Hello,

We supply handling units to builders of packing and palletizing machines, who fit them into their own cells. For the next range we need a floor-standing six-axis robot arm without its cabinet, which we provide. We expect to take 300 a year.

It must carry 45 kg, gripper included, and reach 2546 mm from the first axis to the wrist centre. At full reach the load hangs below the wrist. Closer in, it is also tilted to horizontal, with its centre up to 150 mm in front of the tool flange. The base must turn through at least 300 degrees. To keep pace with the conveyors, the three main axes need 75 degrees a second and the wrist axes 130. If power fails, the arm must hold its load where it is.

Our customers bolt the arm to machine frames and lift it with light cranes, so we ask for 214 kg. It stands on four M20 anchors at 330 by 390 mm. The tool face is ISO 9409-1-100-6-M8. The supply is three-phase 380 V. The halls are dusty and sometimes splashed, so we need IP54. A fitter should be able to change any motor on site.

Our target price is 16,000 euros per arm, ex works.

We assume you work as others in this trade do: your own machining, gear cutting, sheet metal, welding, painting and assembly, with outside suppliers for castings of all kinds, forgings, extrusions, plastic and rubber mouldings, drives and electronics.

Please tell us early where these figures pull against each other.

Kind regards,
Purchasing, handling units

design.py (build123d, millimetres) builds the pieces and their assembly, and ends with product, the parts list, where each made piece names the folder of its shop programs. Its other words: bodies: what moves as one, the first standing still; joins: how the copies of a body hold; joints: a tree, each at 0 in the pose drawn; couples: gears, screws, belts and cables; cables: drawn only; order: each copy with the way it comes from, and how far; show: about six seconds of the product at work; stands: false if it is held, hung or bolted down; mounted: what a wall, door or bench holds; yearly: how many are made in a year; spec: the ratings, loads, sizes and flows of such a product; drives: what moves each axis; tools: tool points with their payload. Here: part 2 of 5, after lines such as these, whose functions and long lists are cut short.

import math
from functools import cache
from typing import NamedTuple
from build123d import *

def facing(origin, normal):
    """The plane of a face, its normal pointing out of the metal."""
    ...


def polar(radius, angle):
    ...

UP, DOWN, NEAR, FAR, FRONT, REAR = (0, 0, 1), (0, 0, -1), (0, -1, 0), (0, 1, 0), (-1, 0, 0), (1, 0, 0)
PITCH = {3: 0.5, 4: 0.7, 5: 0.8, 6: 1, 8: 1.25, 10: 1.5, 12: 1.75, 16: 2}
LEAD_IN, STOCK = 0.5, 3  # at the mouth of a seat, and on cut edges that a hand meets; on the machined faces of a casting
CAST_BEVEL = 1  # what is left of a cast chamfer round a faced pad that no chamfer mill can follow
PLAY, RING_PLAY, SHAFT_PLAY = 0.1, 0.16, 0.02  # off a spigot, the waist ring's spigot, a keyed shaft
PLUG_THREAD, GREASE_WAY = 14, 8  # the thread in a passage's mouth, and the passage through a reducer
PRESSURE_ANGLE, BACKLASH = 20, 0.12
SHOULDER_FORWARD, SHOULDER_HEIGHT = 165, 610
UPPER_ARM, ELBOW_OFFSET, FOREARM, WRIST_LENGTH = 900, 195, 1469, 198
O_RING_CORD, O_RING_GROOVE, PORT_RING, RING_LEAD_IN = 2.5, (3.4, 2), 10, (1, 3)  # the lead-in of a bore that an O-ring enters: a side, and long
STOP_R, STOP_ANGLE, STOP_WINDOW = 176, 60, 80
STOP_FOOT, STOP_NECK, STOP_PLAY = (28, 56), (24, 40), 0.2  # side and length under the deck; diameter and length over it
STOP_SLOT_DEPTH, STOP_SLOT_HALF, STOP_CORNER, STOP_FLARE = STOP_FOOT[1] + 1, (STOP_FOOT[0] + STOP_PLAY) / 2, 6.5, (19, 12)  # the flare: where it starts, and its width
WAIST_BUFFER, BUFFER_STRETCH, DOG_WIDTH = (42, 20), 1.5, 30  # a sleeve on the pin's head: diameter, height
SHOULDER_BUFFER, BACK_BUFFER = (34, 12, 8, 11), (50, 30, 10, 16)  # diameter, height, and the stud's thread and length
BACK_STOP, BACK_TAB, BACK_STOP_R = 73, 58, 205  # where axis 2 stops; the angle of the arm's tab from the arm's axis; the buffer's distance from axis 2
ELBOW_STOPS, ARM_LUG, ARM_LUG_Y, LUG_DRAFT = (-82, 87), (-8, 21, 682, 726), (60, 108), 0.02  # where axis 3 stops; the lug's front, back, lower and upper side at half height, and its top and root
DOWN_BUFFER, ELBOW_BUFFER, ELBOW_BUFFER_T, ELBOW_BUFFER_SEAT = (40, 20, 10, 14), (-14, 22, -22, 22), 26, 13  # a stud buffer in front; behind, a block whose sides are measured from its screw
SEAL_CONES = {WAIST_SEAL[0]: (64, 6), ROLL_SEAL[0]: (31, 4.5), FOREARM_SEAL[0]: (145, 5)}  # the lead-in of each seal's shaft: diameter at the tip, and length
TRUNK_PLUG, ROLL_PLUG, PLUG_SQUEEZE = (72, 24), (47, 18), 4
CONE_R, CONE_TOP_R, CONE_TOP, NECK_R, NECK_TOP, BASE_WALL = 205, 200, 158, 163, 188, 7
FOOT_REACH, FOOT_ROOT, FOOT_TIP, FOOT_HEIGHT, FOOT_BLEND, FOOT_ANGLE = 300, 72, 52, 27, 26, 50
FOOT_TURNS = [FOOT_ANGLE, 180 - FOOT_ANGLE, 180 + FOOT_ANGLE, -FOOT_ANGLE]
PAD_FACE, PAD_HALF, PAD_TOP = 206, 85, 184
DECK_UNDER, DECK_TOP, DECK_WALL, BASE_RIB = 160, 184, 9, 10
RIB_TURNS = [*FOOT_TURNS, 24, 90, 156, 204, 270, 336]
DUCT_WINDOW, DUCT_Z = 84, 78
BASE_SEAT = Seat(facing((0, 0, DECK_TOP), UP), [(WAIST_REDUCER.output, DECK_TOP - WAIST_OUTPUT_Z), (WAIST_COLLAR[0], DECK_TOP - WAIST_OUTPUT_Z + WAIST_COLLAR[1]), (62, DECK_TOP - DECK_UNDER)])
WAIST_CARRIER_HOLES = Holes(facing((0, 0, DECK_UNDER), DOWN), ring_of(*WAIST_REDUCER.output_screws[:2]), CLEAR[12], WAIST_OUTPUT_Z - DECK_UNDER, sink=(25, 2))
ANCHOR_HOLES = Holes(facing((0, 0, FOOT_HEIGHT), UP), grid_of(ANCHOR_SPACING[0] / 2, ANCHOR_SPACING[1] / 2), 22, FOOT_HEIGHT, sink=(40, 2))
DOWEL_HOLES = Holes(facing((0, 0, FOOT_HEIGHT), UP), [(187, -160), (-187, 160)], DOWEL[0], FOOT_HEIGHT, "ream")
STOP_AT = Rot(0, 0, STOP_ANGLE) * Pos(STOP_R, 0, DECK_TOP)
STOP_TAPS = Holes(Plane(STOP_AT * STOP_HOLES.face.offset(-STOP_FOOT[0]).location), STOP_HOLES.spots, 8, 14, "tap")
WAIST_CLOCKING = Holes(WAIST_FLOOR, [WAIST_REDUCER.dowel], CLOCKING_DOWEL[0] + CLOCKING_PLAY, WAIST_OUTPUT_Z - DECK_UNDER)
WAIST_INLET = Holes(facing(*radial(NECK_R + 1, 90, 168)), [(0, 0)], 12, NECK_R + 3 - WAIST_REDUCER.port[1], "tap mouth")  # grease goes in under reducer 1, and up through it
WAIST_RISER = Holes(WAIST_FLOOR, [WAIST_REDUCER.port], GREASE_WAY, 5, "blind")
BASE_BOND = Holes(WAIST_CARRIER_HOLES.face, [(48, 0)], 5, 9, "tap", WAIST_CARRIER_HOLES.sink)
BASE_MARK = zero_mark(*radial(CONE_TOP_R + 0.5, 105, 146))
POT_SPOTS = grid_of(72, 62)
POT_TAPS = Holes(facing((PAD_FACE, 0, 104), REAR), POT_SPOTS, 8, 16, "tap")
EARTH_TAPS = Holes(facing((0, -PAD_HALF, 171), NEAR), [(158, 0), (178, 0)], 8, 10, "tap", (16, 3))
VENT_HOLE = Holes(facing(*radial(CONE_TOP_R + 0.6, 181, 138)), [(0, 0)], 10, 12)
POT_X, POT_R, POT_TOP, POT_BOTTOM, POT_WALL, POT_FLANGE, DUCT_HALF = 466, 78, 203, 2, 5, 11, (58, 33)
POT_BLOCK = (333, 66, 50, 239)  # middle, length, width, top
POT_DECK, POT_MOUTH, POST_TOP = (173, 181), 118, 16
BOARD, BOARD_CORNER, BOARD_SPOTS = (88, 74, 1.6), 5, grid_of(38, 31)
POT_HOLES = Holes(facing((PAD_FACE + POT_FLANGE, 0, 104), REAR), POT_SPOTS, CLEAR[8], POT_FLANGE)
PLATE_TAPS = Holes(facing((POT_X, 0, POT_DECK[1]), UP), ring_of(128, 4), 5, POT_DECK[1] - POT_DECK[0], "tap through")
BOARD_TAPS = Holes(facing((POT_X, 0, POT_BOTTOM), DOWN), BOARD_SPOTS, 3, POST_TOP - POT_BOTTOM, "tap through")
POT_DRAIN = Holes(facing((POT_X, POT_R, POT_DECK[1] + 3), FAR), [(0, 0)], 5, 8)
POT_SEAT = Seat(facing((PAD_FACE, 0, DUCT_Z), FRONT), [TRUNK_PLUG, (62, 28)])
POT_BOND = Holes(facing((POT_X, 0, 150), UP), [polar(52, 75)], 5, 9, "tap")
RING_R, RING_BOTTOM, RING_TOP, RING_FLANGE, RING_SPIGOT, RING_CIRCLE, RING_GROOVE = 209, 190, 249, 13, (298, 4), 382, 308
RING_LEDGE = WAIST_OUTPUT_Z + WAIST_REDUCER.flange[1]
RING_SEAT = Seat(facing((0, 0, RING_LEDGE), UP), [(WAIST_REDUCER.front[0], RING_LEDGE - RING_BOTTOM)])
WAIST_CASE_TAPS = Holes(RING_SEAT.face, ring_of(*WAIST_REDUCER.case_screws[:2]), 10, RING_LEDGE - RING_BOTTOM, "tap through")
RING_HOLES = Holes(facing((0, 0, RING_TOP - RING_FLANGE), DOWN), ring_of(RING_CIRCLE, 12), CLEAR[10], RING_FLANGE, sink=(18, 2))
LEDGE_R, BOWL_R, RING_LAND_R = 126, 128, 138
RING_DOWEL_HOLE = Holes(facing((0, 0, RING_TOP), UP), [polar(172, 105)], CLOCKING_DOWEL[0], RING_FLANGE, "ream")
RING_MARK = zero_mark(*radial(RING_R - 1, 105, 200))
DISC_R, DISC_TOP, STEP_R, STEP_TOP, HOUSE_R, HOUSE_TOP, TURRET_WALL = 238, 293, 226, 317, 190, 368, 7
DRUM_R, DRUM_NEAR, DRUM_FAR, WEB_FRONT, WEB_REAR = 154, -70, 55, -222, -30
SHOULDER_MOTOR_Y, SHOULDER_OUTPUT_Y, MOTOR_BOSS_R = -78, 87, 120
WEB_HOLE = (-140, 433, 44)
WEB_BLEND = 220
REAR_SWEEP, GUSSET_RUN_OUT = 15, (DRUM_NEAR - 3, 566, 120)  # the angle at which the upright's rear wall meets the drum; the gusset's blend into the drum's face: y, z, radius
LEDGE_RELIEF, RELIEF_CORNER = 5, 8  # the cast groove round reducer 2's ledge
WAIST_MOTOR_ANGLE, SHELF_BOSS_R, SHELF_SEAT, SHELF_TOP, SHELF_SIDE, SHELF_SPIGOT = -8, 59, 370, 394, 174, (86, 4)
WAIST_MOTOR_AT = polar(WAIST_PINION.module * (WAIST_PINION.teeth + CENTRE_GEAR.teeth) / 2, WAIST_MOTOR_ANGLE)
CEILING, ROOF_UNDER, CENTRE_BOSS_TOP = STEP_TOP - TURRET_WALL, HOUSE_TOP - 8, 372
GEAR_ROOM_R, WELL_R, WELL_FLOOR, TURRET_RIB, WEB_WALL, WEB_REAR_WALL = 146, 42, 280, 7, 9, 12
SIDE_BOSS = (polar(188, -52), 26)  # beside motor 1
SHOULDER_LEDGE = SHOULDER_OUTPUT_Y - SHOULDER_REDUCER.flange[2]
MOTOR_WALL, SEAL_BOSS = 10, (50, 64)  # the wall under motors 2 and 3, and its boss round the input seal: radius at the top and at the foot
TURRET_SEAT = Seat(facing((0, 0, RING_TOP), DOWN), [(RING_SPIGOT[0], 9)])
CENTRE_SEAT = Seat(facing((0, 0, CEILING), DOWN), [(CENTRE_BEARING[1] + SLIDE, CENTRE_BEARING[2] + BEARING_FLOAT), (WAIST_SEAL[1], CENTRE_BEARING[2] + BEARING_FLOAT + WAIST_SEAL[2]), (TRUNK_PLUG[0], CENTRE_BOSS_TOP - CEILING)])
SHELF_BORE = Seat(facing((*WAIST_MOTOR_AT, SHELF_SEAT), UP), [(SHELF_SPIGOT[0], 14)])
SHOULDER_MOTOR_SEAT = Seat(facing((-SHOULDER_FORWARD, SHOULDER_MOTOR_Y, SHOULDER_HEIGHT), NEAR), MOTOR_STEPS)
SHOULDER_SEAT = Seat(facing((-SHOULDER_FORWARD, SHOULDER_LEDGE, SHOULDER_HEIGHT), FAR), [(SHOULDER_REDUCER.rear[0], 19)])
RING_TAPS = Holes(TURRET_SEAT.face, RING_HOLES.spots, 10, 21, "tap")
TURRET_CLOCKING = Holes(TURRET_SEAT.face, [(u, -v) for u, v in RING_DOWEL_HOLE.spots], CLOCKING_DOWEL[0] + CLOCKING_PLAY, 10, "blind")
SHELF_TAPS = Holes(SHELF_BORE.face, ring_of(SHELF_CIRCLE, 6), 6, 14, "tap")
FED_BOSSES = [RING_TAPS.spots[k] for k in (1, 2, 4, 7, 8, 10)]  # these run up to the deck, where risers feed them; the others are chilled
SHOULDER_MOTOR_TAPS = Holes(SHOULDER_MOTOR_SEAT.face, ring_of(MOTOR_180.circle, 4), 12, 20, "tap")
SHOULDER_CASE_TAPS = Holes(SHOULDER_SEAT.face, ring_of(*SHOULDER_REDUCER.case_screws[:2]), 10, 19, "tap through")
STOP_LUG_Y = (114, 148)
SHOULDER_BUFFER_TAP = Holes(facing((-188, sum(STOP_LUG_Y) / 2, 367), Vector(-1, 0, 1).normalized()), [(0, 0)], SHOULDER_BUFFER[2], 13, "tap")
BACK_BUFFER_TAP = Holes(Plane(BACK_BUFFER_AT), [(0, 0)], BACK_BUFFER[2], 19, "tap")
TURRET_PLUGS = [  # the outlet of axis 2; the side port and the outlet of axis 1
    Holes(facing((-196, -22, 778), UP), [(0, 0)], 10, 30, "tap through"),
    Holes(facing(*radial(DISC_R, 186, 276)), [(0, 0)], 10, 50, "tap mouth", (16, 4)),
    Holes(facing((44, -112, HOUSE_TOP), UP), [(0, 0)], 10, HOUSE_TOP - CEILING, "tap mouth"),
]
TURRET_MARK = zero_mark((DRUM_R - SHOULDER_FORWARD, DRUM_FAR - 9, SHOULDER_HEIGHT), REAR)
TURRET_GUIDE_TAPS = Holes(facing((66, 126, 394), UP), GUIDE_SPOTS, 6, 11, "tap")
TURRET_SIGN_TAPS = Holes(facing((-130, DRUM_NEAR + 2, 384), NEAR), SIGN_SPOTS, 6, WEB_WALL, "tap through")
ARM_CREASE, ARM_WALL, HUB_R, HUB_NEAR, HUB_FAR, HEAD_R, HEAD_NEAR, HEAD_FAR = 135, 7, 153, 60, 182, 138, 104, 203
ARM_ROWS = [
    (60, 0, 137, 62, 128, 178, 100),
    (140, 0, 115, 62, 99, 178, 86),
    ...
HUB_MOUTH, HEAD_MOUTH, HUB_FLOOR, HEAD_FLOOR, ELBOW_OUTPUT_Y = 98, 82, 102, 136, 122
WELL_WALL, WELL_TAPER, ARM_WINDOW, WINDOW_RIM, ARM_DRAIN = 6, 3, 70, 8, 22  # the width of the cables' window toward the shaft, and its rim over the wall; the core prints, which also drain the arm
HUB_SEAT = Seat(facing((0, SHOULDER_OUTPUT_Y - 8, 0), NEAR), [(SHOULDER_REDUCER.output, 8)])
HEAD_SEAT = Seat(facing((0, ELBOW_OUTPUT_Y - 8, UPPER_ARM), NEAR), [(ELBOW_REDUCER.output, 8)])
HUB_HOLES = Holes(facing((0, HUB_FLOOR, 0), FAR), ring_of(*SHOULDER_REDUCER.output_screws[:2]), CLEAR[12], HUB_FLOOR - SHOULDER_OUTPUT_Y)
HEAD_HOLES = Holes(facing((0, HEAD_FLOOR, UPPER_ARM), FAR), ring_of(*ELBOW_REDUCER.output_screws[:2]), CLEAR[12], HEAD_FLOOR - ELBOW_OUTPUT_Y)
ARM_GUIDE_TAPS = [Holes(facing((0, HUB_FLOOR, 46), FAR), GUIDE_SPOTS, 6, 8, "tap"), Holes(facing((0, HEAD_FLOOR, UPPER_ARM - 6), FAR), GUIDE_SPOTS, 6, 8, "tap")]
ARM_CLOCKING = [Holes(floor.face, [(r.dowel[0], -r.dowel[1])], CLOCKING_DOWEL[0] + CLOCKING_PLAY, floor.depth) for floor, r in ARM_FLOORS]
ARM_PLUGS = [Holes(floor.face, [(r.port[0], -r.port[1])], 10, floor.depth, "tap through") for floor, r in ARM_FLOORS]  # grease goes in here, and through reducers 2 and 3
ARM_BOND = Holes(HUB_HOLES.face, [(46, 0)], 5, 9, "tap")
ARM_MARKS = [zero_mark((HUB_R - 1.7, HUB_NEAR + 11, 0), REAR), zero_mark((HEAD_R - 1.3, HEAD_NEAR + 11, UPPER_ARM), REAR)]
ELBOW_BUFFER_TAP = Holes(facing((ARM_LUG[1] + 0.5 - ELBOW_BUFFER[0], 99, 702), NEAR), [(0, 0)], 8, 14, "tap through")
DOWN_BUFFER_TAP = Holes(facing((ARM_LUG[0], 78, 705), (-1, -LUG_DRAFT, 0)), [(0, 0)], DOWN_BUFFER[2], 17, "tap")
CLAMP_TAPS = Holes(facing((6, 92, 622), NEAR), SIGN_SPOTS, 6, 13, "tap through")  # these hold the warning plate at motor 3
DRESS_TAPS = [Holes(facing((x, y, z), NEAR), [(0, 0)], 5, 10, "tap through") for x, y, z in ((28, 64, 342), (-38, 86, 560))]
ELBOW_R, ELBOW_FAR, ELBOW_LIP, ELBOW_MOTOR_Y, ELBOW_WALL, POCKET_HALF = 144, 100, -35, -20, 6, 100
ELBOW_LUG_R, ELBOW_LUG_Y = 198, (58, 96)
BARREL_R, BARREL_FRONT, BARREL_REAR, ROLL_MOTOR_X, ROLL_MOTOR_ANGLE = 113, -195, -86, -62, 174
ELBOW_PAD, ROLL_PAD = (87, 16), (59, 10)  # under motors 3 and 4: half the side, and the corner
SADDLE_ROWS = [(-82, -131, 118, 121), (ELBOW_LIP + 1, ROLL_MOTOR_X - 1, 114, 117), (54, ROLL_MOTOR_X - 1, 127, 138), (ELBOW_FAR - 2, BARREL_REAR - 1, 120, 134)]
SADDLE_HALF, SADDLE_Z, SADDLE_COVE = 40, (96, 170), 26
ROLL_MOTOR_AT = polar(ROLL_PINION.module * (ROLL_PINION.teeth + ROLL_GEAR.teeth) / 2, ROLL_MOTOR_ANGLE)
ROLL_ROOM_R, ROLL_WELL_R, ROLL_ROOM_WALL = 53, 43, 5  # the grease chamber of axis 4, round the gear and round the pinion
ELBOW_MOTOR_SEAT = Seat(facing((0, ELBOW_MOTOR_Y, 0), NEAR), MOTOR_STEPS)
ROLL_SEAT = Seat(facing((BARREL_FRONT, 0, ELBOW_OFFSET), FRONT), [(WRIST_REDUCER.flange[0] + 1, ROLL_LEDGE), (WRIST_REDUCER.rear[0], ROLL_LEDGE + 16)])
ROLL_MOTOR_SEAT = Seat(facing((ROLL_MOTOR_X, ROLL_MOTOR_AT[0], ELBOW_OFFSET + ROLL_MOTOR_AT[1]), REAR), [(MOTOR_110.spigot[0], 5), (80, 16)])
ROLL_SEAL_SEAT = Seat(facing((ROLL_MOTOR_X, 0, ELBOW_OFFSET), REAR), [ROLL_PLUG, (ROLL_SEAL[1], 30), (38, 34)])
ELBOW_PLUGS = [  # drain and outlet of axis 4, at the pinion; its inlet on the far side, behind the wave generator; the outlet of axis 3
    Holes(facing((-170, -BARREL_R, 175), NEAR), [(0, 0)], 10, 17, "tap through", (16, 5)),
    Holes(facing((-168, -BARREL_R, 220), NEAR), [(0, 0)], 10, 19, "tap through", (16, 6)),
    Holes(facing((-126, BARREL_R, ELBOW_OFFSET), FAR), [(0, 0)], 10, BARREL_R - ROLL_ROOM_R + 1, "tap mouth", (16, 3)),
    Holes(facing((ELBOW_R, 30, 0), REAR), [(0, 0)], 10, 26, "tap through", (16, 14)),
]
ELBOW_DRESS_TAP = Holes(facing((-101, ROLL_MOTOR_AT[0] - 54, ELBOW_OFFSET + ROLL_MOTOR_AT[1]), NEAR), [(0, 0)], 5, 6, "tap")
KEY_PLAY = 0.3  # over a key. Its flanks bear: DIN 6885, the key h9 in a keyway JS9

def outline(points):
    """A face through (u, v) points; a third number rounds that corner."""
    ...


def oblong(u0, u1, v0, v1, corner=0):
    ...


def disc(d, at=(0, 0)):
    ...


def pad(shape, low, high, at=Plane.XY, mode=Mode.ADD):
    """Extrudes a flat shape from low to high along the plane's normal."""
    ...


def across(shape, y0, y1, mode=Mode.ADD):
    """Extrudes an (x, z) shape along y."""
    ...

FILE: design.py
def drafted(sections, at=Plane.XY, mode=Mode.ADD):
    """A ruled loft through (height, shape) sections."""
    return loft([at.offset(height) * shape for height, shape in sections], ruled=True, mode=mode)


def spin(points, at=Plane.XY, mode=Mode.ADD):
    """Revolves (radius, height) points about the plane's normal."""
    return revolve(Plane(at.origin, x_dir=at.x_dir, z_dir=-at.y_dir) * outline(points), Axis(at.origin, at.z_dir), mode=mode)


def cut_all(cutter, places):
    add([place * cutter for place in places], mode=Mode.SUBTRACT)


def places(holes, height=None):
    """Where the heads of the screws bear, or the spots at a height over the face."""
    return [holes.face.location * Pos(u, v, -holes.sink[1] if height is None else height) for u, v in holes.spots]


def pilot_hole(holes):
    """The drill's diameter, and how deep its full diameter goes under the face."""
    if "tap" in holes.kind:
        return round(holes.d - PITCH[holes.d] + 0.01, 1), holes.depth + (holes.sink[1] + 2 * PITCH[holes.d] if holes.kind == "tap" else 0.5)
    return round(holes.d - (0.3 if holes.d < 13 else 0.5), 1) if "ream" in holes.kind else holes.d, holes.depth + 0.5


def drill(*patterns):
    cutters = []
    for holes in patterns:
        r, (sink, sunk) = holes.d / 2, holes.sink
        points = [(0, 0.5), (sink / 2, 0.5), (sink / 2, -sunk), (r, -sunk)] if sink else [(0, 0.5), (r, 0.5)]
        if holes.kind in ("blind", "tap", "ream blind"):
            core, floor = pilot_hole(holes)
            points += [(r, -sunk - holes.depth), (core / 2, -sunk - holes.depth), (core / 2, -floor), (0, -floor - 0.3 * core)]
        elif holes.kind == "tap mouth":
            core, floor = pilot_hole(holes)
            points += [(r, -sunk - PLUG_THREAD), (core / 2, -sunk - PLUG_THREAD), (core / 2, -floor), (0, -floor - 0.3 * core)]
        else:
            points += [(r, -holes.depth - 0.5), (0, -holes.depth - 0.5)]
        cutter = spin(points, mode=Mode.PRIVATE)
        cutters += [place * cutter for place in places(holes, 0)]
    add(cutters, mode=Mode.SUBTRACT)


def led_in(seat):
    """The steps of a seat whose mouths have room for a lead-in."""
    return [k for k, (d, _) in enumerate(seat.steps) if k == 0 or seat.steps[k - 1][0] - d >= 12]


def bore(*seats):
    cutters = []
    for seat in seats:
        points, top = [(0, 0.5), (seat.steps[0][0] / 2 + LEAD_IN, 0.5)], 0
        for k, (d, depth) in enumerate(seat.steps):
            points += [(d / 2 + LEAD_IN, -top), (d / 2, -top - LEAD_IN)] if k in led_in(seat) else [(d / 2, -top)]
            points.append((d / 2, -depth))
            top = depth
        cutters.append(spin(points + [(0, -top)], seat.face, Mode.PRIVATE))
    add(cutters, mode=Mode.SUBTRACT)


def end_face(part, plane):
    """The largest face that lies in a plane."""
    return max((f for f in part.faces().filter_by(plane) if abs(plane.to_local_coords(f.center()).Z) < 0.01), key=lambda f: f.area)


def break_edge(part, plane):
    """Chamfers the outline of a machined face."""
    chamfer(end_face(part, plane).outer_wire().edges(), LEAD_IN)


def break_circle(d, at, outside=True):
    """Chamfers a round edge that lies in a plane."""
    r, way = d / 2, 1 if outside else -1
    spin([(r - way * 2 * LEAD_IN, LEAD_IN), (r + way * LEAD_IN, LEAD_IN), (r + way * LEAD_IN, -2 * LEAD_IN)], at, Mode.SUBTRACT)


def mouths(skin, holes):
    """The planes in which a pattern of holes opens on a skin."""
    return [facing(*skin.find_intersection_points(Axis(place.position, -holes.face.z_dir))[0]) for place in places(holes, 1)]


def break_mouths(skin, *patterns, grow=0):
    """Chamfers holes or their counterbores. grow: on the diameter, where the skin is steep and round."""
    for holes in patterns:
        for mouth in mouths(skin, holes):
            break_circle((holes.sink[0] or holes.d) + grow, mouth, outside=False)


def stepped(steps, inside=False):
    """The (radius, z) line of turned steps, their outer corners chamfered."""
    way, points = (-1 if inside else 1), []
    for k, (d, low, high) in enumerate(steps):
        edge = min(LEAD_IN, (high - low) / 4)
        open_low = k == 0 or way * (d - steps[k - 1][0]) > 0
        open_high = k == len(steps) - 1 or way * (d - steps[k + 1][0]) > 0
        points += [(d / 2 - way * edge, low), (d / 2, low + edge)] if open_low else [(d / 2, low)]
        points += [(d / 2, high - edge), (d / 2 - way * edge, high)] if open_high else [(d / 2, high)]
    return points


def seal_lead_in(steps):
    """The line of turned steps, the last of which ends in the cone that opens a lip seal."""
    d, _, end = steps[-1]
    tip, length = SEAL_CONES[d]
    return stepped(steps)[:-2] + [(d / 2, end - length), (tip / 2, end)]


def round_groove(floor, low, width):
    spin([(floor / 2, low), (floor / 2 + 3, low), (floor / 2 + 3, low + width), (floor / 2, low + width)], mode=Mode.SUBTRACT)


def turn(sizes):
    spin(stepped(sizes[0]) + stepped(sizes[1], True)[::-1])


def keyway_top(bore_d, key):
    return bore_d / 2 + key[1] + KEY_PLAY


def keyway(bore_d, key, low, high):
    pad(oblong(0, keyway_top(bore_d, key), -key[0] / 2, key[0] / 2), low, high, mode=Mode.SUBTRACT)


def cut_teeth(gear):
    """Involute gaps, with a tooth on +x."""
    pitch_r, angle = gear.module * gear.teeth / 2, math.radians(PRESSURE_ANGLE)
    base_r, root_r, out_r = pitch_r * math.cos(angle), pitch_r + gear.module * (gear.shift - 1.25), gear.tip / 2 + 0.3
    involute = lambda r: math.tan(a := math.acos(min(base_r / r, 1))) - a
    half_gap = (math.pi * gear.module / 2 - 2 * gear.shift * gear.module * math.tan(angle) + BACKLASH) / (2 * pitch_r) - involute(pitch_r)
    flank = lambda r, side: Vector(*polar(r, side * math.degrees(half_gap + involute(r))))
    radii = (root_r, (root_r + out_r) / 2, out_r)
    left, right = ([flank(r, side) for r in radii] for side in (1, -1))
    gap = Face(Wire([Edge.make_three_point_arc(*left), Edge.make_line(left[2], right[2]), Edge.make_three_point_arc(*right[::-1]), Edge.make_line(right[0], left[0])]))
    pad([Rot(0, 0, (k + 0.5) * 360 / gear.teeth) * gap for k in range(gear.teeth)], gear.low, gear.high, mode=Mode.SUBTRACT)


ABOUT_Y = facing((0, 0, 0), FAR)
ABOUT_SHOULDER = facing((-SHOULDER_FORWARD, 0, SHOULDER_HEIGHT), FAR)
ABOUT_HEAD = facing((0, 0, UPPER_ARM), FAR)
ABOUT_BARREL = facing((0, 0, ELBOW_OFFSET), REAR)
ABOUT_ROLL_MOTOR = ROLL_MOTOR_SEAT.face.offset(-ROLL_MOTOR_X)
ABOUT_POT = Plane((POT_X, 0, 0))


# Castings: each is a skin, less the rooms that its cores leave, then machined


def foot_outline(inset=0):
    return outline([(150, inset - FOOT_ROOT - 6), (FOOT_REACH - inset, inset - FOOT_TIP, 30 - inset), (FOOT_REACH - inset, FOOT_TIP - inset, 30 - inset), (150, FOOT_ROOT + 6 - inset)])


@cache
def base_skin():
    with BuildPart() as foot:
        drafted([(0, foot_outline()), (70, foot_outline(3))])
        spin([(0, 0), (320, 0), (320, FOOT_HEIGHT), (CONE_R - 1.5, FOOT_HEIGHT, FOOT_BLEND), (CONE_R - 3, 68), (0, 68)], mode=Mode.INTERSECT)
    with BuildPart() as skin:
        spin([(0, 0), (CONE_R, 0), (CONE_TOP_R, CONE_TOP, 4), (NECK_R + 1, CONE_TOP, 3), (NECK_R, NECK_TOP, 2), (0, NECK_TOP)])
        add([Rot(0, 0, angle) * foot.part for angle in FOOT_TURNS])
        drafted([(0, oblong(120, PAD_FACE, -PAD_HALF - 3, PAD_HALF + 3)), (PAD_TOP, oblong(120, PAD_FACE, 0.5 - PAD_HALF, PAD_HALF - 0.5))])
        drafted([(z, oblong(NECK_R - STOP_R - back, front, -half, half, 5)) for z, back, front, half in ((CONE_TOP - DECK_TOP - 4, 18, 20, 46), (0, 12, 20, 30))], Plane(STOP_AT))  # buttresses of the stop's slot
    return skin.part


def stop_slot(stock=0, corner=STOP_CORNER):
    """The slot for the stop pin's foot, in plan: it opens outward in a flare that leads the foot in."""
    half, (mouth, flare) = STOP_SLOT_HALF - stock, STOP_FLARE
    side = [(stock - STOP_FOOT[0] / 2, half, corner), (mouth, half, 0), (mouth + flare, half + flare, corner), (50, half + flare, corner)]
    return outline([(u, -v, r) for u, v, r in side] + side[::-1])


def stop_slot_sides(grow=0):
    """The straight part of the slot, whose upper edges are chamfered."""
    return oblong(STOP_CORNER - STOP_FOOT[0] / 2, sum(STOP_FLARE), -STOP_SLOT_HALF - grow, STOP_SLOT_HALF + grow)


@cache
def base_top_room():
    with BuildPart() as room:
        spin([(0, DECK_TOP), (NECK_R - 8, DECK_TOP), (NECK_R - 7, NECK_TOP + 20), (0, NECK_TOP + 20)])
    return room.part


@cache
def foot_pockets():
    # The feet are hollow underneath, on both sides of a rib that carries the anchor's boss
    rib = oblong(140, FOOT_REACH, -6, 6) + oblong(Vector(ANCHOR_HOLES.spots[0]).length - 21, FOOT_REACH, -21, 21, 18)
    with BuildPart() as pockets:
        pad([Rot(0, 0, angle) * face for angle in FOOT_TURNS for face in (foot_outline(11) - disc(2 * CONE_R - 6) - rib).faces()], -20, FOOT_HEIGHT - 10)
        pad([disc(50, spot) for spot in DOWEL_HOLES.spots], -20, FOOT_HEIGHT, mode=Mode.SUBTRACT)
    return pockets.part


@cache
def base_room():
    inner, deck = CONE_R - BASE_WALL, DECK_TOP - DECK_WALL
    with BuildPart() as room:
        spin([(0, -20), (inner - 10, -20), (inner - 10, 12, 4), (inner - 1, 30, 8), (CONE_TOP_R - BASE_WALL, CONE_TOP - 8, 8), (NECK_R - 8, CONE_TOP - 8, 4), (NECK_R - 9, deck, 5), (108, deck, 5), (104, DECK_UNDER, 4), (0, DECK_UNDER)])
        pad(oblong(NECK_R + 1, PAD_FACE - 11, -56, 56, 8), CONE_TOP - 30, PAD_TOP - 9)
        pad(oblong(120, PAD_FACE - 9, 7 - PAD_HALF, PAD_HALF - 7, 6), 12, CONE_TOP - 9)
        for angles, toe in ((RIB_TURNS[:4], 16), (RIB_TURNS[4:], 44)):
            rib = across(outline([(90, 180), (90, 150), (146, 104, 120), (186, toe), (210, toe), (210, 180)]), -BASE_RIB / 2, BASE_RIB / 2, Mode.PRIVATE)
            cut_all(rib, [Rot(0, 0, angle) for angle in angles])
        pad(outline([(-29, -STOP_SLOT_DEPTH - 9), (29, -STOP_SLOT_DEPTH - 9, 10), (29, 0), (-29, 0)]), -22, CONE_R, STOP_TAPS.face, Mode.SUBTRACT)
        pad(disc(21), -66, 0, WAIST_INLET.face, Mode.SUBTRACT)
        spin([(0, -VENT_HOLE.depth), (11, -VENT_HOLE.depth), (4, -5), (0, -5)], VENT_HOLE.face)  # the vent's drill breaks out in a cast cone
        pad([disc(20, spot) for spot in POT_SPOTS], -26, 0, POT_TAPS.face, Mode.SUBTRACT)
        pad(oblong(-DUCT_WINDOW / 2, DUCT_WINDOW / 2, DUCT_Z - DUCT_WINDOW / 2, DUCT_Z + DUCT_WINDOW / 2, 14), 150, PAD_FACE + 10, Plane.YZ)
    return room.part


def sole_bevel():
    """What the chamfer mill takes off the sole's outline."""
    levels = [(z, LEAD_IN - z) for z in (-LEAD_IN, 2 * LEAD_IN)]
    with BuildPart() as bevel:
        pad(disc(3 * FOOT_REACH), *(z for z, _ in levels))
        spin([(0, levels[0][0]), *((CONE_R - inset, z) for z, inset in levels), (0, levels[1][0])], mode=Mode.SUBTRACT)
        cut_all(drafted([(z, foot_outline(inset)) for z, inset in levels], mode=Mode.PRIVATE), [Rot(0, 0, angle) for angle in FOOT_TURNS])
        drafted([(z, oblong(120, PAD_FACE - inset, inset - PAD_HALF - 3, PAD_HALF + 3 - inset)) for z, inset in levels], mode=Mode.SUBTRACT)
    return bevel.part


def make_base():
    with BuildPart() as base:
        add(base_skin())
        add(sole_bevel(), mode=Mode.SUBTRACT)
        add([base_room(), base_top_room(), foot_pockets()], mode=Mode.SUBTRACT)
        pad(stop_slot(), -STOP_SLOT_DEPTH, 10, Plane(STOP_AT), Mode.SUBTRACT)
        drafted([(z, stop_slot_sides(z + LEAD_IN)) for z in (-2 * LEAD_IN, LEAD_IN)], Plane(STOP_AT), Mode.SUBTRACT)
        bore(BASE_SEAT)
        drill(WAIST_CARRIER_HOLES, WAIST_CLOCKING, WAIST_INLET, BASE_BOND, BASE_MARK, ANCHOR_HOLES, DOWEL_HOLES, POT_TAPS, EARTH_TAPS, STOP_TAPS, VENT_HOLE)
        drill(WAIST_RISER)
        break_mouths(base_skin(), ANCHOR_HOLES, DOWEL_HOLES, EARTH_TAPS, VENT_HOLE)
        for spot in places(ANCHOR_HOLES):
            break_circle(ANCHOR_HOLES.d, Plane(spot), outside=False)
    return base.part


def duct_outline(wall):
    return outline([(PAD_FACE + 1, POT_BOTTOM + wall), (POT_X, POT_BOTTOM + wall), (POT_X, POT_TOP - 2 - wall), (262, POT_TOP - 2 - wall, 20), (PAD_FACE + 1, 176 - wall)])


def duct_plan(inset):
    wide, narrow = (half - inset for half in DUCT_HALF)
    return outline([(PAD_FACE - 10, -wide), (POT_X + 10, 6 - narrow), (POT_X + 10, narrow - 6), (PAD_FACE - 10, wide)])


def pot_block(wall):
    middle, length, width, top = POT_BLOCK
    drafted([(height, oblong(middle - length / 2 + inset, middle + length / 2 - inset, inset - width / 2, width / 2 - inset, 3)) for height, inset in ((POT_TOP - 20, wall), (top - wall, wall + 1.5))])


@cache
def pot_skin():
    with BuildPart() as duct:
        across(duct_outline(0), -PAD_HALF, PAD_HALF)
        drafted([(0, duct_plan(-2)), (POT_TOP, duct_plan(2))], mode=Mode.INTERSECT)
        fillet([e for e in duct.edges() if e.center().Z > 170 and abs(e.center().Y) > 20], 5)
    with BuildPart() as skin:
        spin([(0, POT_BOTTOM), (POT_R + 1.5, POT_BOTTOM), (POT_R - 2, POT_TOP, 2.5), (0, POT_TOP)], ABOUT_POT)
        add(duct.part)
        pad(outline([(-PAD_HALF, POT_BOTTOM), (PAD_HALF, POT_BOTTOM), (PAD_HALF, PAD_TOP, 10), (-PAD_HALF, PAD_TOP, 10)]), PAD_FACE, PAD_FACE + POT_FLANGE, Plane.YZ)
        pot_block(0)
    return skin.part


@cache
def pot_room():
    inner = POT_R - POT_WALL
    with BuildPart() as room:
        across(duct_outline(POT_WALL), -PAD_HALF, PAD_HALF)
        drafted([(0, duct_plan(POT_WALL - 2)), (POT_TOP, duct_plan(POT_WALL + 2))], mode=Mode.INTERSECT)
        pot_block(POT_WALL)
        pad(oblong(PAD_FACE - 1, PAD_FACE + POT_FLANGE - 3, -90, 90), 0, POT_TOP, mode=Mode.SUBTRACT)
        pad(disc(2 * POT_R - 2), POT_DECK[0], POT_TOP, ABOUT_POT, Mode.SUBTRACT)
        spin([(0, POT_BOTTOM + POT_WALL), (inner + 1, POT_BOTTOM + POT_WALL), (inner - 1.5, POT_DECK[0], 3), (POT_MOUTH / 2, POT_DECK[0]), (POT_MOUTH / 2, POT_DECK[1]), (inner - 2, POT_DECK[1]), (inner - 2, POT_TOP + 20), (0, POT_TOP + 20)], ABOUT_POT)
        pad([disc(10, spot) for spot in BOARD_SPOTS], 0, POST_TOP, ABOUT_POT, Mode.SUBTRACT)
        pad([Rot(0, 0, math.degrees(math.atan2(v, u))) * oblong(math.hypot(u, v) - 7, POT_R + 7, -7, 7, 6) for u, v in POT_BOND.spots], -17, 0, POT_BOND.face, Mode.SUBTRACT)
        pad(disc(TRUNK_PLUG[0] + 14), -POT_SEAT.steps[-1][1], 0, POT_SEAT.face, Mode.SUBTRACT)
    return room.part


def make_cable_pot():
    with BuildPart() as pot:
        add(pot_skin())
        break_edge(pot.part, Plane.XY.offset(POT_BOTTOM))
        add(pot_room(), mode=Mode.SUBTRACT)
        bore(POT_SEAT)
        drill(POT_HOLES, PLATE_TAPS, BOARD_TAPS, POT_BOND, POT_DRAIN)
    return pot.part


@cache
def ring_skin():
    spigot_r, top = (RING_SPIGOT[0] - RING_PLAY) / 2, RING_TOP + RING_SPIGOT[1]
    with BuildPart() as skin:
        spin([(0, RING_BOTTOM), (RING_R - 1.2, RING_BOTTOM, 2), (RING_R, RING_TOP), (spigot_r, RING_TOP), (spigot_r, top - LEAD_IN), (spigot_r - LEAD_IN, top), (0, top)])
    return skin.part


@cache
def ring_bowl():
    with BuildPart() as room:
        spin([(0, RING_LEDGE), (LEDGE_R, RING_LEDGE), (LEDGE_R, RING_LEDGE + STOCK), (BOWL_R, RING_LEDGE + STOCK), (BOWL_R, RING_TOP + 24), (0, RING_TOP + 24)])
    return room.part


@cache
def ring_pocket():
    """The channel underneath, in which the heads of the ring screws lie and the stop pin runs. The dog bridges it, opposite the window."""
    roof, dog, turned = RING_TOP - RING_FLANGE, DECK_TOP + STOP_NECK[1] - WAIST_BUFFER[1], Plane(Rot(0, 0, STOP_ANGLE))
    with BuildPart() as room:
        spin([(RING_LAND_R, RING_BOTTOM - 20), (RING_LAND_R, RING_BOTTOM), (RING_LAND_R + 1, 220, 12), (160, roof, 12), (RING_R - 8, roof, 2), (RING_R - 6.5, RING_BOTTOM - 20)])
        drafted([(z, oblong(-RING_R, -BOWL_R, -half, half)) for z, half in ((dog, DOG_WIDTH / 2 - 0.5), (RING_TOP, DOG_WIDTH / 2 + 0.7))], turned, Mode.SUBTRACT)
        pad(outline([(-STOP_WINDOW / 2 - 2, RING_BOTTOM - 20), (STOP_WINDOW / 2 + 2, RING_BOTTOM - 20), (STOP_WINDOW / 2, roof - 5, 6), (-STOP_WINDOW / 2, roof - 5, 6)]), STOP_R, RING_R + 10, Plane(turned.location * Plane.YZ.location))
    return room.part


def make_waist_ring():
    width, depth = O_RING_GROOVE
    with BuildPart() as ring:
        add(ring_skin())
        add([ring_bowl(), ring_pocket()], mode=Mode.SUBTRACT)
        bore(RING_SEAT)
        spin([(RING_GROOVE / 2 + u, RING_TOP - v) for u, v in ((0, 0), (0, depth), (width, depth), (width, 0))], mode=Mode.SUBTRACT)
        drill(WAIST_CASE_TAPS, RING_HOLES, RING_DOWEL_HOLE, RING_MARK)
    return ring.part


def plug_boss(hole):
    """Leaves metal in a room for the thread of a grease plug."""
    pad(disc(22), -hole.depth, 0, hole.face, Mode.SUBTRACT)


def web_outline(wall=0):
    """The upright from the side: straight at the foot, sweeping into the drum at the front and at the rear."""
    x, z = polar(DRUM_R - wall - 0.5, 215)
    touch = (x - SHOULDER_FORWARD, z + SHOULDER_HEIGHT)
    knee = touch[1] - (WEB_FRONT + wall - touch[0]) / math.tan(math.radians(35))
    x, z = polar(DRUM_R - wall - 0.5, -REAR_SWEEP)
    rear_touch = (x - SHOULDER_FORWARD, z + SHOULDER_HEIGHT)
    rear_knee = rear_touch[1] - (rear_touch[0] - WEB_REAR + wall) / math.tan(math.radians(REAR_SWEEP))
    rear = [(WEB_REAR - wall, DISC_TOP - 8), (WEB_REAR - wall, rear_knee, WEB_BLEND + wall), rear_touch, (WEB_REAR - wall, SHOULDER_HEIGHT)]
    return outline([(WEB_FRONT + wall, DISC_TOP - 8), *rear, touch, (WEB_FRONT + wall, knee, WEB_BLEND + wall)])

@cache
def turret_skin():
    # The lug at the front carries the buffer on which the upper arm's lug lands, and the horn behind it the one for the arm's tab
    with BuildPart() as upright:
        across(web_outline(), DRUM_NEAR + 2, DRUM_FAR - 1)
        fillet([e for e in upright.edges() if abs(e.center().Y - DRUM_NEAR - 2) < 0.1 and e.center().X < -200 and DISC_TOP < e.center().Z < 520], 9)
        spin([(0, SHOULDER_MOTOR_Y), (MOTOR_BOSS_R, SHOULDER_MOTOR_Y, 2), (MOTOR_BOSS_R + 7, DRUM_NEAR, 8), (DRUM_R, DRUM_NEAR, 11), (DRUM_R, DRUM_FAR, 2), (0, DRUM_FAR)], ABOUT_SHOULDER)
    with BuildPart() as lug:
        x, _, z = SHOULDER_BUFFER_TAP.face.origin
        across(outline([(-112, DISC_TOP + 3), (-228, DISC_TOP + 3, 22), (x - 26, z - 26, 24), (x + 30, z + 30, 14), (-112, HOUSE_TOP - 4)]), *STOP_LUG_Y)
    with BuildPart() as horn:
        top = [(p.X, p.Z) for p in (BACK_BUFFER_TAP.face.from_local_coords((u, 0, -6)) for u in (22, -22))]
        across(outline([(-126, HOUSE_TOP - 3), (-28, HOUSE_TOP - 3), *top]), STOP_LUG_Y[0] + 2, STOP_LUG_Y[1] - 2)
        spin([(0, -26), (14, -26), (BACK_BUFFER[0] / 2 + 1, -10), (BACK_BUFFER[0] / 2 + 1, 0), (0, 0)], BACK_BUFFER_TAP.face)
    with BuildPart() as skin:
        spin([(0, RING_TOP), (DISC_R, RING_TOP), (DISC_R - 1, DISC_TOP, 4), (STEP_R, DISC_TOP, 2), (STEP_R - 0.6, STEP_TOP, 4), (HOUSE_R + 1, STEP_TOP, 3), (HOUSE_R, HOUSE_TOP, 6), (0, HOUSE_TOP)])
        add([upright.part, lug.part, horn.part])
        pad(outline([(-50, HOUSE_TOP - 4), (-180, HOUSE_TOP - 4), (-180, HOUSE_TOP + 6, 8), GUSSET_RUN_OUT, (DRUM_NEAR + 1, SHOULDER_HEIGHT), (-50, SHOULDER_HEIGHT)]), WEB_REAR - 12, WEB_REAR - 1, Plane.YZ)
        spin([(0, DISC_TOP - 4), (SHELF_BOSS_R + 1.4, DISC_TOP - 4), (SHELF_BOSS_R, SHELF_SEAT), (0, SHELF_SEAT)], Plane((*WAIST_MOTOR_AT, 0)))
        spin([(0, STEP_TOP - 3), (SIDE_BOSS[1] + 1, STEP_TOP - 3), (SIDE_BOSS[1], HOUSE_TOP - 8, 4), (0, HOUSE_TOP - 8)], Plane((*SIDE_BOSS[0], 0)))
        spin([(0, ROOF_UNDER), (47, ROOF_UNDER), (46, CENTRE_BOSS_TOP, 2), (0, CENTRE_BOSS_TOP)])
        pad(oblong(-27, 27, -9, 15, 6), HOUSE_TOP - 3 - TURRET_GUIDE_TAPS.face.origin.Z, 0, TURRET_GUIDE_TAPS.face)
        spin([(0, -24), (15, -24), (14, 0, 2), (0, 0)], TURRET_PLUGS[0].face)
        spin([(0, CENTRE_BOSS_TOP), (40, CENTRE_BOSS_TOP, 2), (40, 408, 30), (26, 470), (0, 470)], mode=Mode.SUBTRACT)  # a niche in the upright for the cables
    return skin.part


@cache
def turret_gear_room():
    """The grease chamber, close round the centre gear and the pinion, with a channel toward the side port."""
    lip = RING_TOP + TURRET_SEAT.steps[0][1]
    with BuildPart() as room:
        spin([(0, lip), (GEAR_ROOM_R, lip), (GEAR_ROOM_R, CEILING, 4), (0, CEILING)])
        spin([(0, WELL_FLOOR), (WELL_R, WELL_FLOOR, 3), (WELL_R, SHELF_SEAT - 14), (0, SHELF_SEAT - 14)], Plane((*WAIST_MOTOR_AT, 0)))
        pad(disc(20), GEAR_ROOM_R - DISC_R - 10, 2 - TURRET_PLUGS[1].depth, TURRET_PLUGS[1].face)
    return room.part


@cache
def turret_pockets():
    """Dry, and open underneath: between the grease chamber and the skirt, parted by a rib at each ring screw."""
    w, wall = TURRET_WALL, GEAR_ROOM_R + TURRET_WALL
    with BuildPart() as room:
        spin([(wall + 10, RING_TOP - 20), (DISC_R - w, RING_TOP - 20), (DISC_R - w - 1, DISC_TOP - w, 4), (STEP_R - w, DISC_TOP - w, 4), (STEP_R - w, CEILING, 4), (wall, CEILING, 4), (wall, RING_TOP + 22, 10), (wall + 10, RING_TOP + 8, 4)])
        pad([Rot(0, 0, math.degrees(math.atan2(v, u))) * oblong(GEAR_ROOM_R, DISC_R, -TURRET_RIB / 2, TURRET_RIB / 2) for u, v in RING_TAPS.spots], RING_TOP - STOCK, STEP_TOP, mode=Mode.SUBTRACT)
        for spot in RING_TAPS.spots:
            pad(disc(24, spot), RING_TOP - STOCK, STEP_TOP if spot in FED_BOSSES else WELL_FLOOR + 1, mode=Mode.SUBTRACT)
        pad(disc(20, RING_DOWEL_HOLE.spots[0]), RING_TOP - STOCK, RING_TOP + 17, mode=Mode.SUBTRACT)
        pad(disc(2 * (WELL_R + w), WAIST_MOTOR_AT), WELL_FLOOR - w, STEP_TOP, mode=Mode.SUBTRACT)
        spin([(0, 0), (11, 0), (11, -34), (16, -42), (16, GEAR_ROOM_R - DISC_R), (0, GEAR_ROOM_R - DISC_R)], TURRET_PLUGS[1].face, Mode.SUBTRACT)
    return room.part


@cache
def turret_box_room():
    """Between the chamber's ceiling and the roof. The upright's three walls run on down through it and out to the rim, so that the two decks bear the shoulder's moment as a box."""
    inner, near, far = HOUSE_R - TURRET_WALL, DRUM_NEAR + 2, DRUM_FAR - 1
    chords = [oblong(-DISC_R, DISC_R, y, y + WEB_WALL) for y in (near, far - WEB_WALL)]
    with BuildPart() as room:
        spin([(57, STEP_TOP, 3), (inner, STEP_TOP, 4), (inner, ROOF_UNDER, 5), (44, ROOF_UNDER, 4), (44, 340, 6), (56, 330, 6)])
        pad(oblong(WEB_FRONT + WEB_WALL, -150, near + 10, far - 10, 12), STEP_TOP + 1, ROOF_UNDER - 1)
        pad([*chords, oblong(WEB_REAR - WEB_REAR_WALL, WEB_REAR - 1, -DISC_R, DISC_R), oblong(WEB_REAR - 2, 26, 0, far - 1), oblong(-DISC_R, -98, STOP_LUG_Y[0] + 2, STOP_LUG_Y[1] - 2, 8)], CEILING, HOUSE_TOP, mode=Mode.SUBTRACT)
        pad([disc(2 * SHELF_BOSS_R - 2, WAIST_MOTOR_AT), disc(22, tuple(TURRET_PLUGS[2].face.origin)[:2])], CEILING, HOUSE_TOP, mode=Mode.SUBTRACT)
        across(disc(24, (84, (STEP_TOP + ROOF_UNDER) / 2)), near - 1, far + 1)
        pad([disc(22, polar(168, angle)) for angle in range(60, 301, 60)], CEILING - 1, STEP_TOP + 2)  # core prints, which also drain it
        pad(disc(56, (-125, -7)), ROOF_UNDER - 2, HOUSE_TOP + 1)
    return room.part


@cache
def turret_web_room():
    with BuildPart() as room:
        across(web_outline(WEB_WALL), DRUM_NEAR + 2 + WEB_WALL, DRUM_FAR - 1 - WEB_WALL)
        pad(oblong(-300, 0, -100, 100), DISC_TOP - 20, HOUSE_TOP, mode=Mode.SUBTRACT)
        pad(oblong(WEB_REAR - WEB_REAR_WALL, 0, -100, 100), DISC_TOP, SHOULDER_HEIGHT, mode=Mode.SUBTRACT)
        pad(disc(2 * DRUM_R - 2), -100, 100, ABOUT_SHOULDER, Mode.SUBTRACT)
        spin([(0, CEILING), (51, CEILING), (51, 410, 30), (37, 472), (0, 472)], mode=Mode.SUBTRACT)
        across(disc(WEB_HOLE[2], WEB_HOLE[:2]), DRUM_NEAR - 1, DRUM_FAR + 1)
    return room.part


def drum_rooms(inner, near, ledge, seat, taps, at):
    """The grease chamber between a motor's wall and its reducer's ledge, with bosses for the motor's screws."""
    spin([(0, near + 18), (SEAL_BOSS[0], near + 18, 4), (SEAL_BOSS[1], near + MOTOR_WALL, 6), (inner[0], near + 14, 6), (inner[1], ledge - seat.steps[0][1], 5), (0, ledge - seat.steps[0][1])], at)
    pad([disc(24, spot) for spot in taps.spots], -30, 0, taps.face, Mode.SUBTRACT)


@cache
def turret_drum_room():
    inner = DRUM_R - 8
    with BuildPart() as room:
        drum_rooms((inner, inner), SHOULDER_MOTOR_Y, SHOULDER_LEDGE, SHOULDER_SEAT, SHOULDER_MOTOR_TAPS, ABOUT_SHOULDER)
        spin([(0, SHOULDER_LEDGE), (128, SHOULDER_LEDGE), (132, SHOULDER_LEDGE - LEDGE_RELIEF, RELIEF_CORNER), (inner, SHOULDER_LEDGE - LEDGE_RELIEF, RELIEF_CORNER), (inner, DRUM_FAR + 20), (0, DRUM_FAR + 20)], ABOUT_SHOULDER)
    return room.part


def make_turret():
    with BuildPart() as turret:
        add(turret_skin())
        break_circle(2 * DISC_R, TURRET_SEAT.face)
        for room in (turret_gear_room(), turret_pockets(), turret_box_room(), turret_web_room(), turret_drum_room()):
            add(room, mode=Mode.SUBTRACT)
        bore(TURRET_SEAT, CENTRE_SEAT, SHELF_BORE, SHOULDER_MOTOR_SEAT, SHOULDER_SEAT)
        drill(RING_TAPS, TURRET_CLOCKING, SHELF_TAPS, SHOULDER_MOTOR_TAPS, SHOULDER_CASE_TAPS, SHOULDER_BUFFER_TAP, BACK_BUFFER_TAP, TURRET_GUIDE_TAPS, TURRET_SIGN_TAPS, TURRET_MARK, *TURRET_PLUGS)
    return turret.part


def arm_shaft(wall):
    """The upper arm between its hubs: flat faces, bevelled toward a crease along the parting."""
    sections = []
    for z, middle, half, near, near_half, far, far_half in ARM_ROWS:
        corners = [(near_half - 0.8 * wall, near + wall, 11 - wall), (half - wall, ARM_CREASE - 4, 9 - wall), (half - wall, ARM_CREASE + 4, 9 - wall), (far_half - 0.8 * wall, far - wall, 16 - wall)]
        sections.append(Pos(middle, 0, z) * outline(corners + [(-x, y, r) for x, y, r in corners[::-1]]))
    return loft(sections)


def hub_profile(r, near, far, wall=0):
    return [(0, near + wall), (r - 2 - wall, near + wall, 4), (r - wall, ARM_CREASE), (r - 1 - wall, far - 30 - wall / 3, 14), (r - 24 - wall / 2, far - wall, 14 - wall), (0, far - wall)]


@cache
def arm_skin():
    with BuildPart() as skin:
        arm_shaft(0)
        spin(hub_profile(HUB_R, HUB_NEAR, HUB_FAR), ABOUT_Y)
        spin(hub_profile(HEAD_R, HEAD_NEAR, HEAD_FAR), ABOUT_HEAD)
        drafted([(-y, outline([(-80, 176 + k), (-117 + k, 186 + k, 12), (-107 + k, 252 - k, 12), (-80, 268 - k)])) for y, k in ((112, 4), (ARM_CREASE, 0), (156, 6))], Plane.XZ)
        tab = lambda r, back: tuple((Rot(0, 0, -BACK_TAB) * Pos(-back, r)).position)[:2]
        drafted([(-y, outline([tab(HUB_R - 30, k), (*tab(BACK_STOP_R + 27 - k, k), 4), (*tab(BACK_STOP_R + 27 - k, 20 - k), 8), (96, 186 - k)])) for y, k in ((114, 0.6), (ARM_CREASE, 0), (150, 0.5))], Plane.XZ)  # the tab that meets the back buffer
        front, back, low, high = ARM_LUG
        drafted([(-y, oblong(front + k, back - k, low + k, high - k, 4)) for y in ARM_LUG_Y for k in [LUG_DRAFT * (DOWN_BUFFER_TAP.face.origin.Y - y)]], Plane.XZ)
        drafted([(-y, oblong(front - 34 - k, front + 4, low - 6 - k, high + k, 12)) for y, k in ((99, 0), (ARM_LUG_Y[1], 4))], Plane.XZ)
        drafted([(h, oblong(-20 - k, 24 + k, -24 - k, 24 + k, 6)) for h, k in ((-9, 1), (0, 0))], ELBOW_BUFFER_TAP.face)
        for spot in places(CLAMP_TAPS):
            spin([(0, -8), (10, -8), (9, 0), (0, 0)], Plane(spot))
    return skin.part


def hub_recess(seat, near, clear):
    """The hollow in a hub's near face that takes the reducer's nose."""
    return [(0, near - 20), (clear + 1, near - 20), (clear, seat.face.origin.Y, 3), (0, seat.face.origin.Y)]


ARM_ENDS = [(ABOUT_Y, HUB_R, HUB_NEAR, HUB_FAR, HUB_SEAT, HUB_FLOOR, HUB_MOUTH, 107), (ABOUT_HEAD, HEAD_R, HEAD_NEAR, HEAD_FAR, HEAD_SEAT, HEAD_FLOOR, HEAD_MOUTH, 95)]


@cache
def arm_room():
    with BuildPart() as room:
        arm_shaft(ARM_WALL)
        for (at, r, near, far, seat, floor, mouth, clear), inward in zip(ARM_ENDS, (UP, DOWN)):
            inner_near, inner_far, well = near + ARM_WALL - 0.5, far - ARM_WALL + 0.5, mouth + WELL_WALL
            spin(hub_profile(r, near, far, ARM_WALL), at)
            spin([(0, near), (clear + 20, near), (clear + 20, inner_near), (clear + 7, inner_near, 6), (clear + 7, seat.face.origin.Y + 3, 6), (well - WELL_TAPER, floor + 4, 12), (well, inner_far, 6), (well + 10, inner_far), (well + 10, far), (0, far)], at, Mode.SUBTRACT)
            window, height = facing((0, (floor + far) / 2 - 2, at.origin.Z), inward), far - floor - 18
            across(oblong(-ARM_WINDOW / 2 - 12, ARM_WINDOW / 2 + 12, *sorted(at.origin.Z + inward[2] * z for z in (mouth - 20, well + WINDOW_RIM)), 6), near, far, Mode.SUBTRACT)
            spin([(0, floor), (mouth - WELL_TAPER, floor, 4), (mouth, far), (mouth, far + 25), (0, far + 25)], at)
            pad(oblong(-ARM_WINDOW / 2, ARM_WINDOW / 2, -height / 2, height / 2, height / 2), mouth - 20, clear + 24, window)
            across([disc(ARM_DRAIN, (x, at.origin.Z - inward[2] * z)) for x, z in (polar(r - ARM_WALL - 2 - ARM_DRAIN / 2, angle) for angle in (45, 135))], ARM_CREASE, far + 25)
        pad(outline([(-110, HUB_NEAR), (80, HUB_NEAR), (80, HEAD_NEAR), (20, ARM_CREASE - 4, 60), (-30, ARM_CREASE - 4, 60), (-110, HEAD_NEAR)]), ARM_LUG[3] - 16, ARM_LUG[3] - 8, mode=Mode.SUBTRACT)  # a rib under the lug
    return room.part


def make_upper_arm():
    with BuildPart() as arm:
        add(arm_skin())
        add(arm_room(), mode=Mode.SUBTRACT)
        for at, _, near, _, seat, _, _, clear in ARM_ENDS:
            spin(hub_recess(seat, near, clear), at, Mode.SUBTRACT)
        bore(HUB_SEAT, HEAD_SEAT)
        drill(HUB_HOLES, HEAD_HOLES, ARM_BOND, ELBOW_BUFFER_TAP, DOWN_BUFFER_TAP, CLAMP_TAPS, *ARM_CLOCKING, *ARM_PLUGS, *ARM_MARKS, *ARM_GUIDE_TAPS, *DRESS_TAPS)
    return arm.part


def elbow_drum_section(y, blend):
    """From the round drum (blend 0) to the square lip round motor 3 (blend 1)."""
    points = []
    for k in range(36):
        u, v = polar(1, 10 * k)
        power = 7 if u < 0 and v < 0 else 3.2
        square = (abs(u / 114) ** power + abs(v / 119) ** power) ** (-1 / power)
        r = ELBOW_R + (square - ELBOW_R) * blend
        points.append((r * u, y, r * v))
    return Face(Wire([Edge.make_spline(points, periodic=True, parameters=list(range(37)))]))


def elbow_web(wall):
    """The faceted web from the drum up to the barrel of axis 4."""
    with BuildPart() as web:
        across(outline([(-100 + wall / 2, -116), (-128 + wall, -89 + wall / 2, 50), (-194 + wall, 60, 30), (-187 + wall, 150), (-187 + wall, ELBOW_OFFSET), (BARREL_REAR - 4 - wall, ELBOW_OFFSET), (BARREL_REAR - 4 - wall, -116)]), -120, 120)
        pad(outline([(ELBOW_LIP + 1 + wall, -112 + wall), (20, -100 + wall), (ELBOW_FAR - 2 - wall, -30), (ELBOW_FAR - 2 - wall, ELBOW_OFFSET), (-96 + wall, ELBOW_OFFSET), (-96 + wall, 150)]), -220, 0, Plane.YZ, Mode.INTERSECT)
        if not wall:
            fillet([e for e in web.edges() if e.center().X < -120 and e.center().Z < 190 and (e.center().Y < -30 or e.center().Y > 90)], 5)
    return web.part


def saddle_section(x, corner, foot):
    low, high = SADDLE_Z
    return outline([(x - SADDLE_HALF, low), (x - SADDLE_HALF, high), (x, high), (x, corner, SADDLE_COVE), (x + SADDLE_HALF, foot), (x + SADDLE_HALF, low)])


def motor_pocket(grow=0):
    half = POCKET_HALF + grow
    return outline([(-half, -half, 22 + grow), (half, -half, 46 + grow), (half, half, 46 + grow), (-half, half, 22 + grow)])


def square_pad(sizes, inset=0):
    half, corner = (size - inset for size in sizes)
    return oblong(-half, half, -half, half, corner)


def elbow_lugs():
    """The lugs of the down and the up stop. Each has its face where its buffer stands when axis 3 reaches that stop."""
    down, up = ARM_LUG[0] - DOWN_BUFFER[1], ELBOW_BUFFER_TAP.face.origin.X + ELBOW_BUFFER[1]
    shapes = (
        outline([(down, -138), (down - 42, -122), (down - 12, -ELBOW_LUG_R, 6), (down, -ELBOW_LUG_R, 3)]),
        outline([(up, -122), (up, -ELBOW_LUG_R, 3), (up + 12, -ELBOW_LUG_R, 4), (up + 54, -84)]),
    )
    return [Rot(0, 0, angle) * shape for angle, shape in zip(ELBOW_STOPS, shapes)]


@cache
def elbow_skin():
    with BuildPart() as skin:
        loft([elbow_drum_section(y, blend) for y, blend in ((ELBOW_FAR, 0), (75, 0.02), (45, 0.16), (5, 0.58), (ELBOW_LIP, 1))])
        add(elbow_web(0))
        spin([(0, BARREL_FRONT), (BARREL_R, BARREL_FRONT, 2), (BARREL_R, BARREL_REAR, 16), (78, BARREL_REAR, 4), (78, ROLL_MOTOR_X, 2), (0, ROLL_MOTOR_X)], ABOUT_BARREL)
        spin([(0, -150), (49, -150, 14), (49, ROLL_MOTOR_X - 8), (0, ROLL_MOTOR_X - 8)], ABOUT_ROLL_MOTOR)
        drafted([(-16, square_pad(ROLL_PAD)), (-CAST_BEVEL, square_pad(ROLL_PAD)), (0, square_pad(ROLL_PAD, CAST_BEVEL))], ROLL_MOTOR_SEAT.face)
        drafted([(-y, saddle_section(*row)) for y, *row in SADDLE_ROWS], Plane.XZ)
        across(motor_pocket(), -200, ELBOW_MOTOR_Y + 2, Mode.SUBTRACT)
        drafted([(-4, square_pad(ELBOW_PAD)), (-CAST_BEVEL, square_pad(ELBOW_PAD)), (0, square_pad(ELBOW_PAD, CAST_BEVEL))], ELBOW_MOTOR_SEAT.face)
        across(outline([(-22, -130), (-18, -170, 12), (10, -170, 12), (14, -130)]), 74, 96)
        across(elbow_lugs(), *ELBOW_LUG_Y)
        spin([(0, -9), (7.5, -9), (7, 0, 1), (0, 0)], ELBOW_DRESS_TAP.face)
    return skin.part


@cache
def elbow_hollow():
    """All the room inside the web and the barrel."""
    w, floor = ELBOW_WALL, -ROLL_SEAT.steps[1][1]
    with BuildPart() as room:
        add(elbow_web(w))
        spin([(0, BARREL_FRONT + 10), (BARREL_R - w, BARREL_FRONT + 10, 5), (BARREL_R - w, BARREL_REAR - w, 10), (70, BARREL_REAR - w), (66, ROLL_MOTOR_X - 16), (0, ROLL_MOTOR_X - 16)], ABOUT_BARREL)
        spin([(0, -144), (ROLL_WELL_R, -144, 4), (ROLL_WELL_R, ROLL_MOTOR_X - 16), (0, ROLL_MOTOR_X - 16)], ABOUT_ROLL_MOTOR)
        spin([(0, -16), (120, -16), (ELBOW_R, 58), (ELBOW_R + 1, 120), (0, 120)], ABOUT_Y, Mode.SUBTRACT)
        across(motor_pocket(w), -200, -10, Mode.SUBTRACT)
        for plug in ELBOW_PLUGS[:2]:
            plug_boss(plug)
        spin([(0, 0), (34, 0), (31, -ROLL_SEAL_SEAT.steps[-1][1], 3), (0, -ROLL_SEAL_SEAT.steps[-1][1])], ROLL_SEAL_SEAT.face, Mode.SUBTRACT)
        spin([(0, 0), (88, 0), (84, -21, 6), (78, -26, 6), (78, floor + 8, 6), (71, floor - 4, 4), (ROLL_ROOM_R, floor - 4), (ROLL_ROOM_R, floor), (0, floor)], ROLL_SEAT.face, Mode.SUBTRACT)
    return room.part


def round_roll_gears(wall=0):
    return (disc(2 * (ROLL_ROOM_R + wall)) + disc(2 * (ROLL_WELL_R + wall), ROLL_MOTOR_AT)).face()


@cache
def elbow_gear_room():
    """The grease chamber of axis 4. Grease crosses it from the far side, past the wave generator and through the mesh, to the plugs beside the pinion."""
    with BuildPart() as room:
        add(elbow_hollow())
        pad(round_roll_gears(), BARREL_FRONT, ROLL_MOTOR_X, ABOUT_BARREL, Mode.INTERSECT)
    return room.part
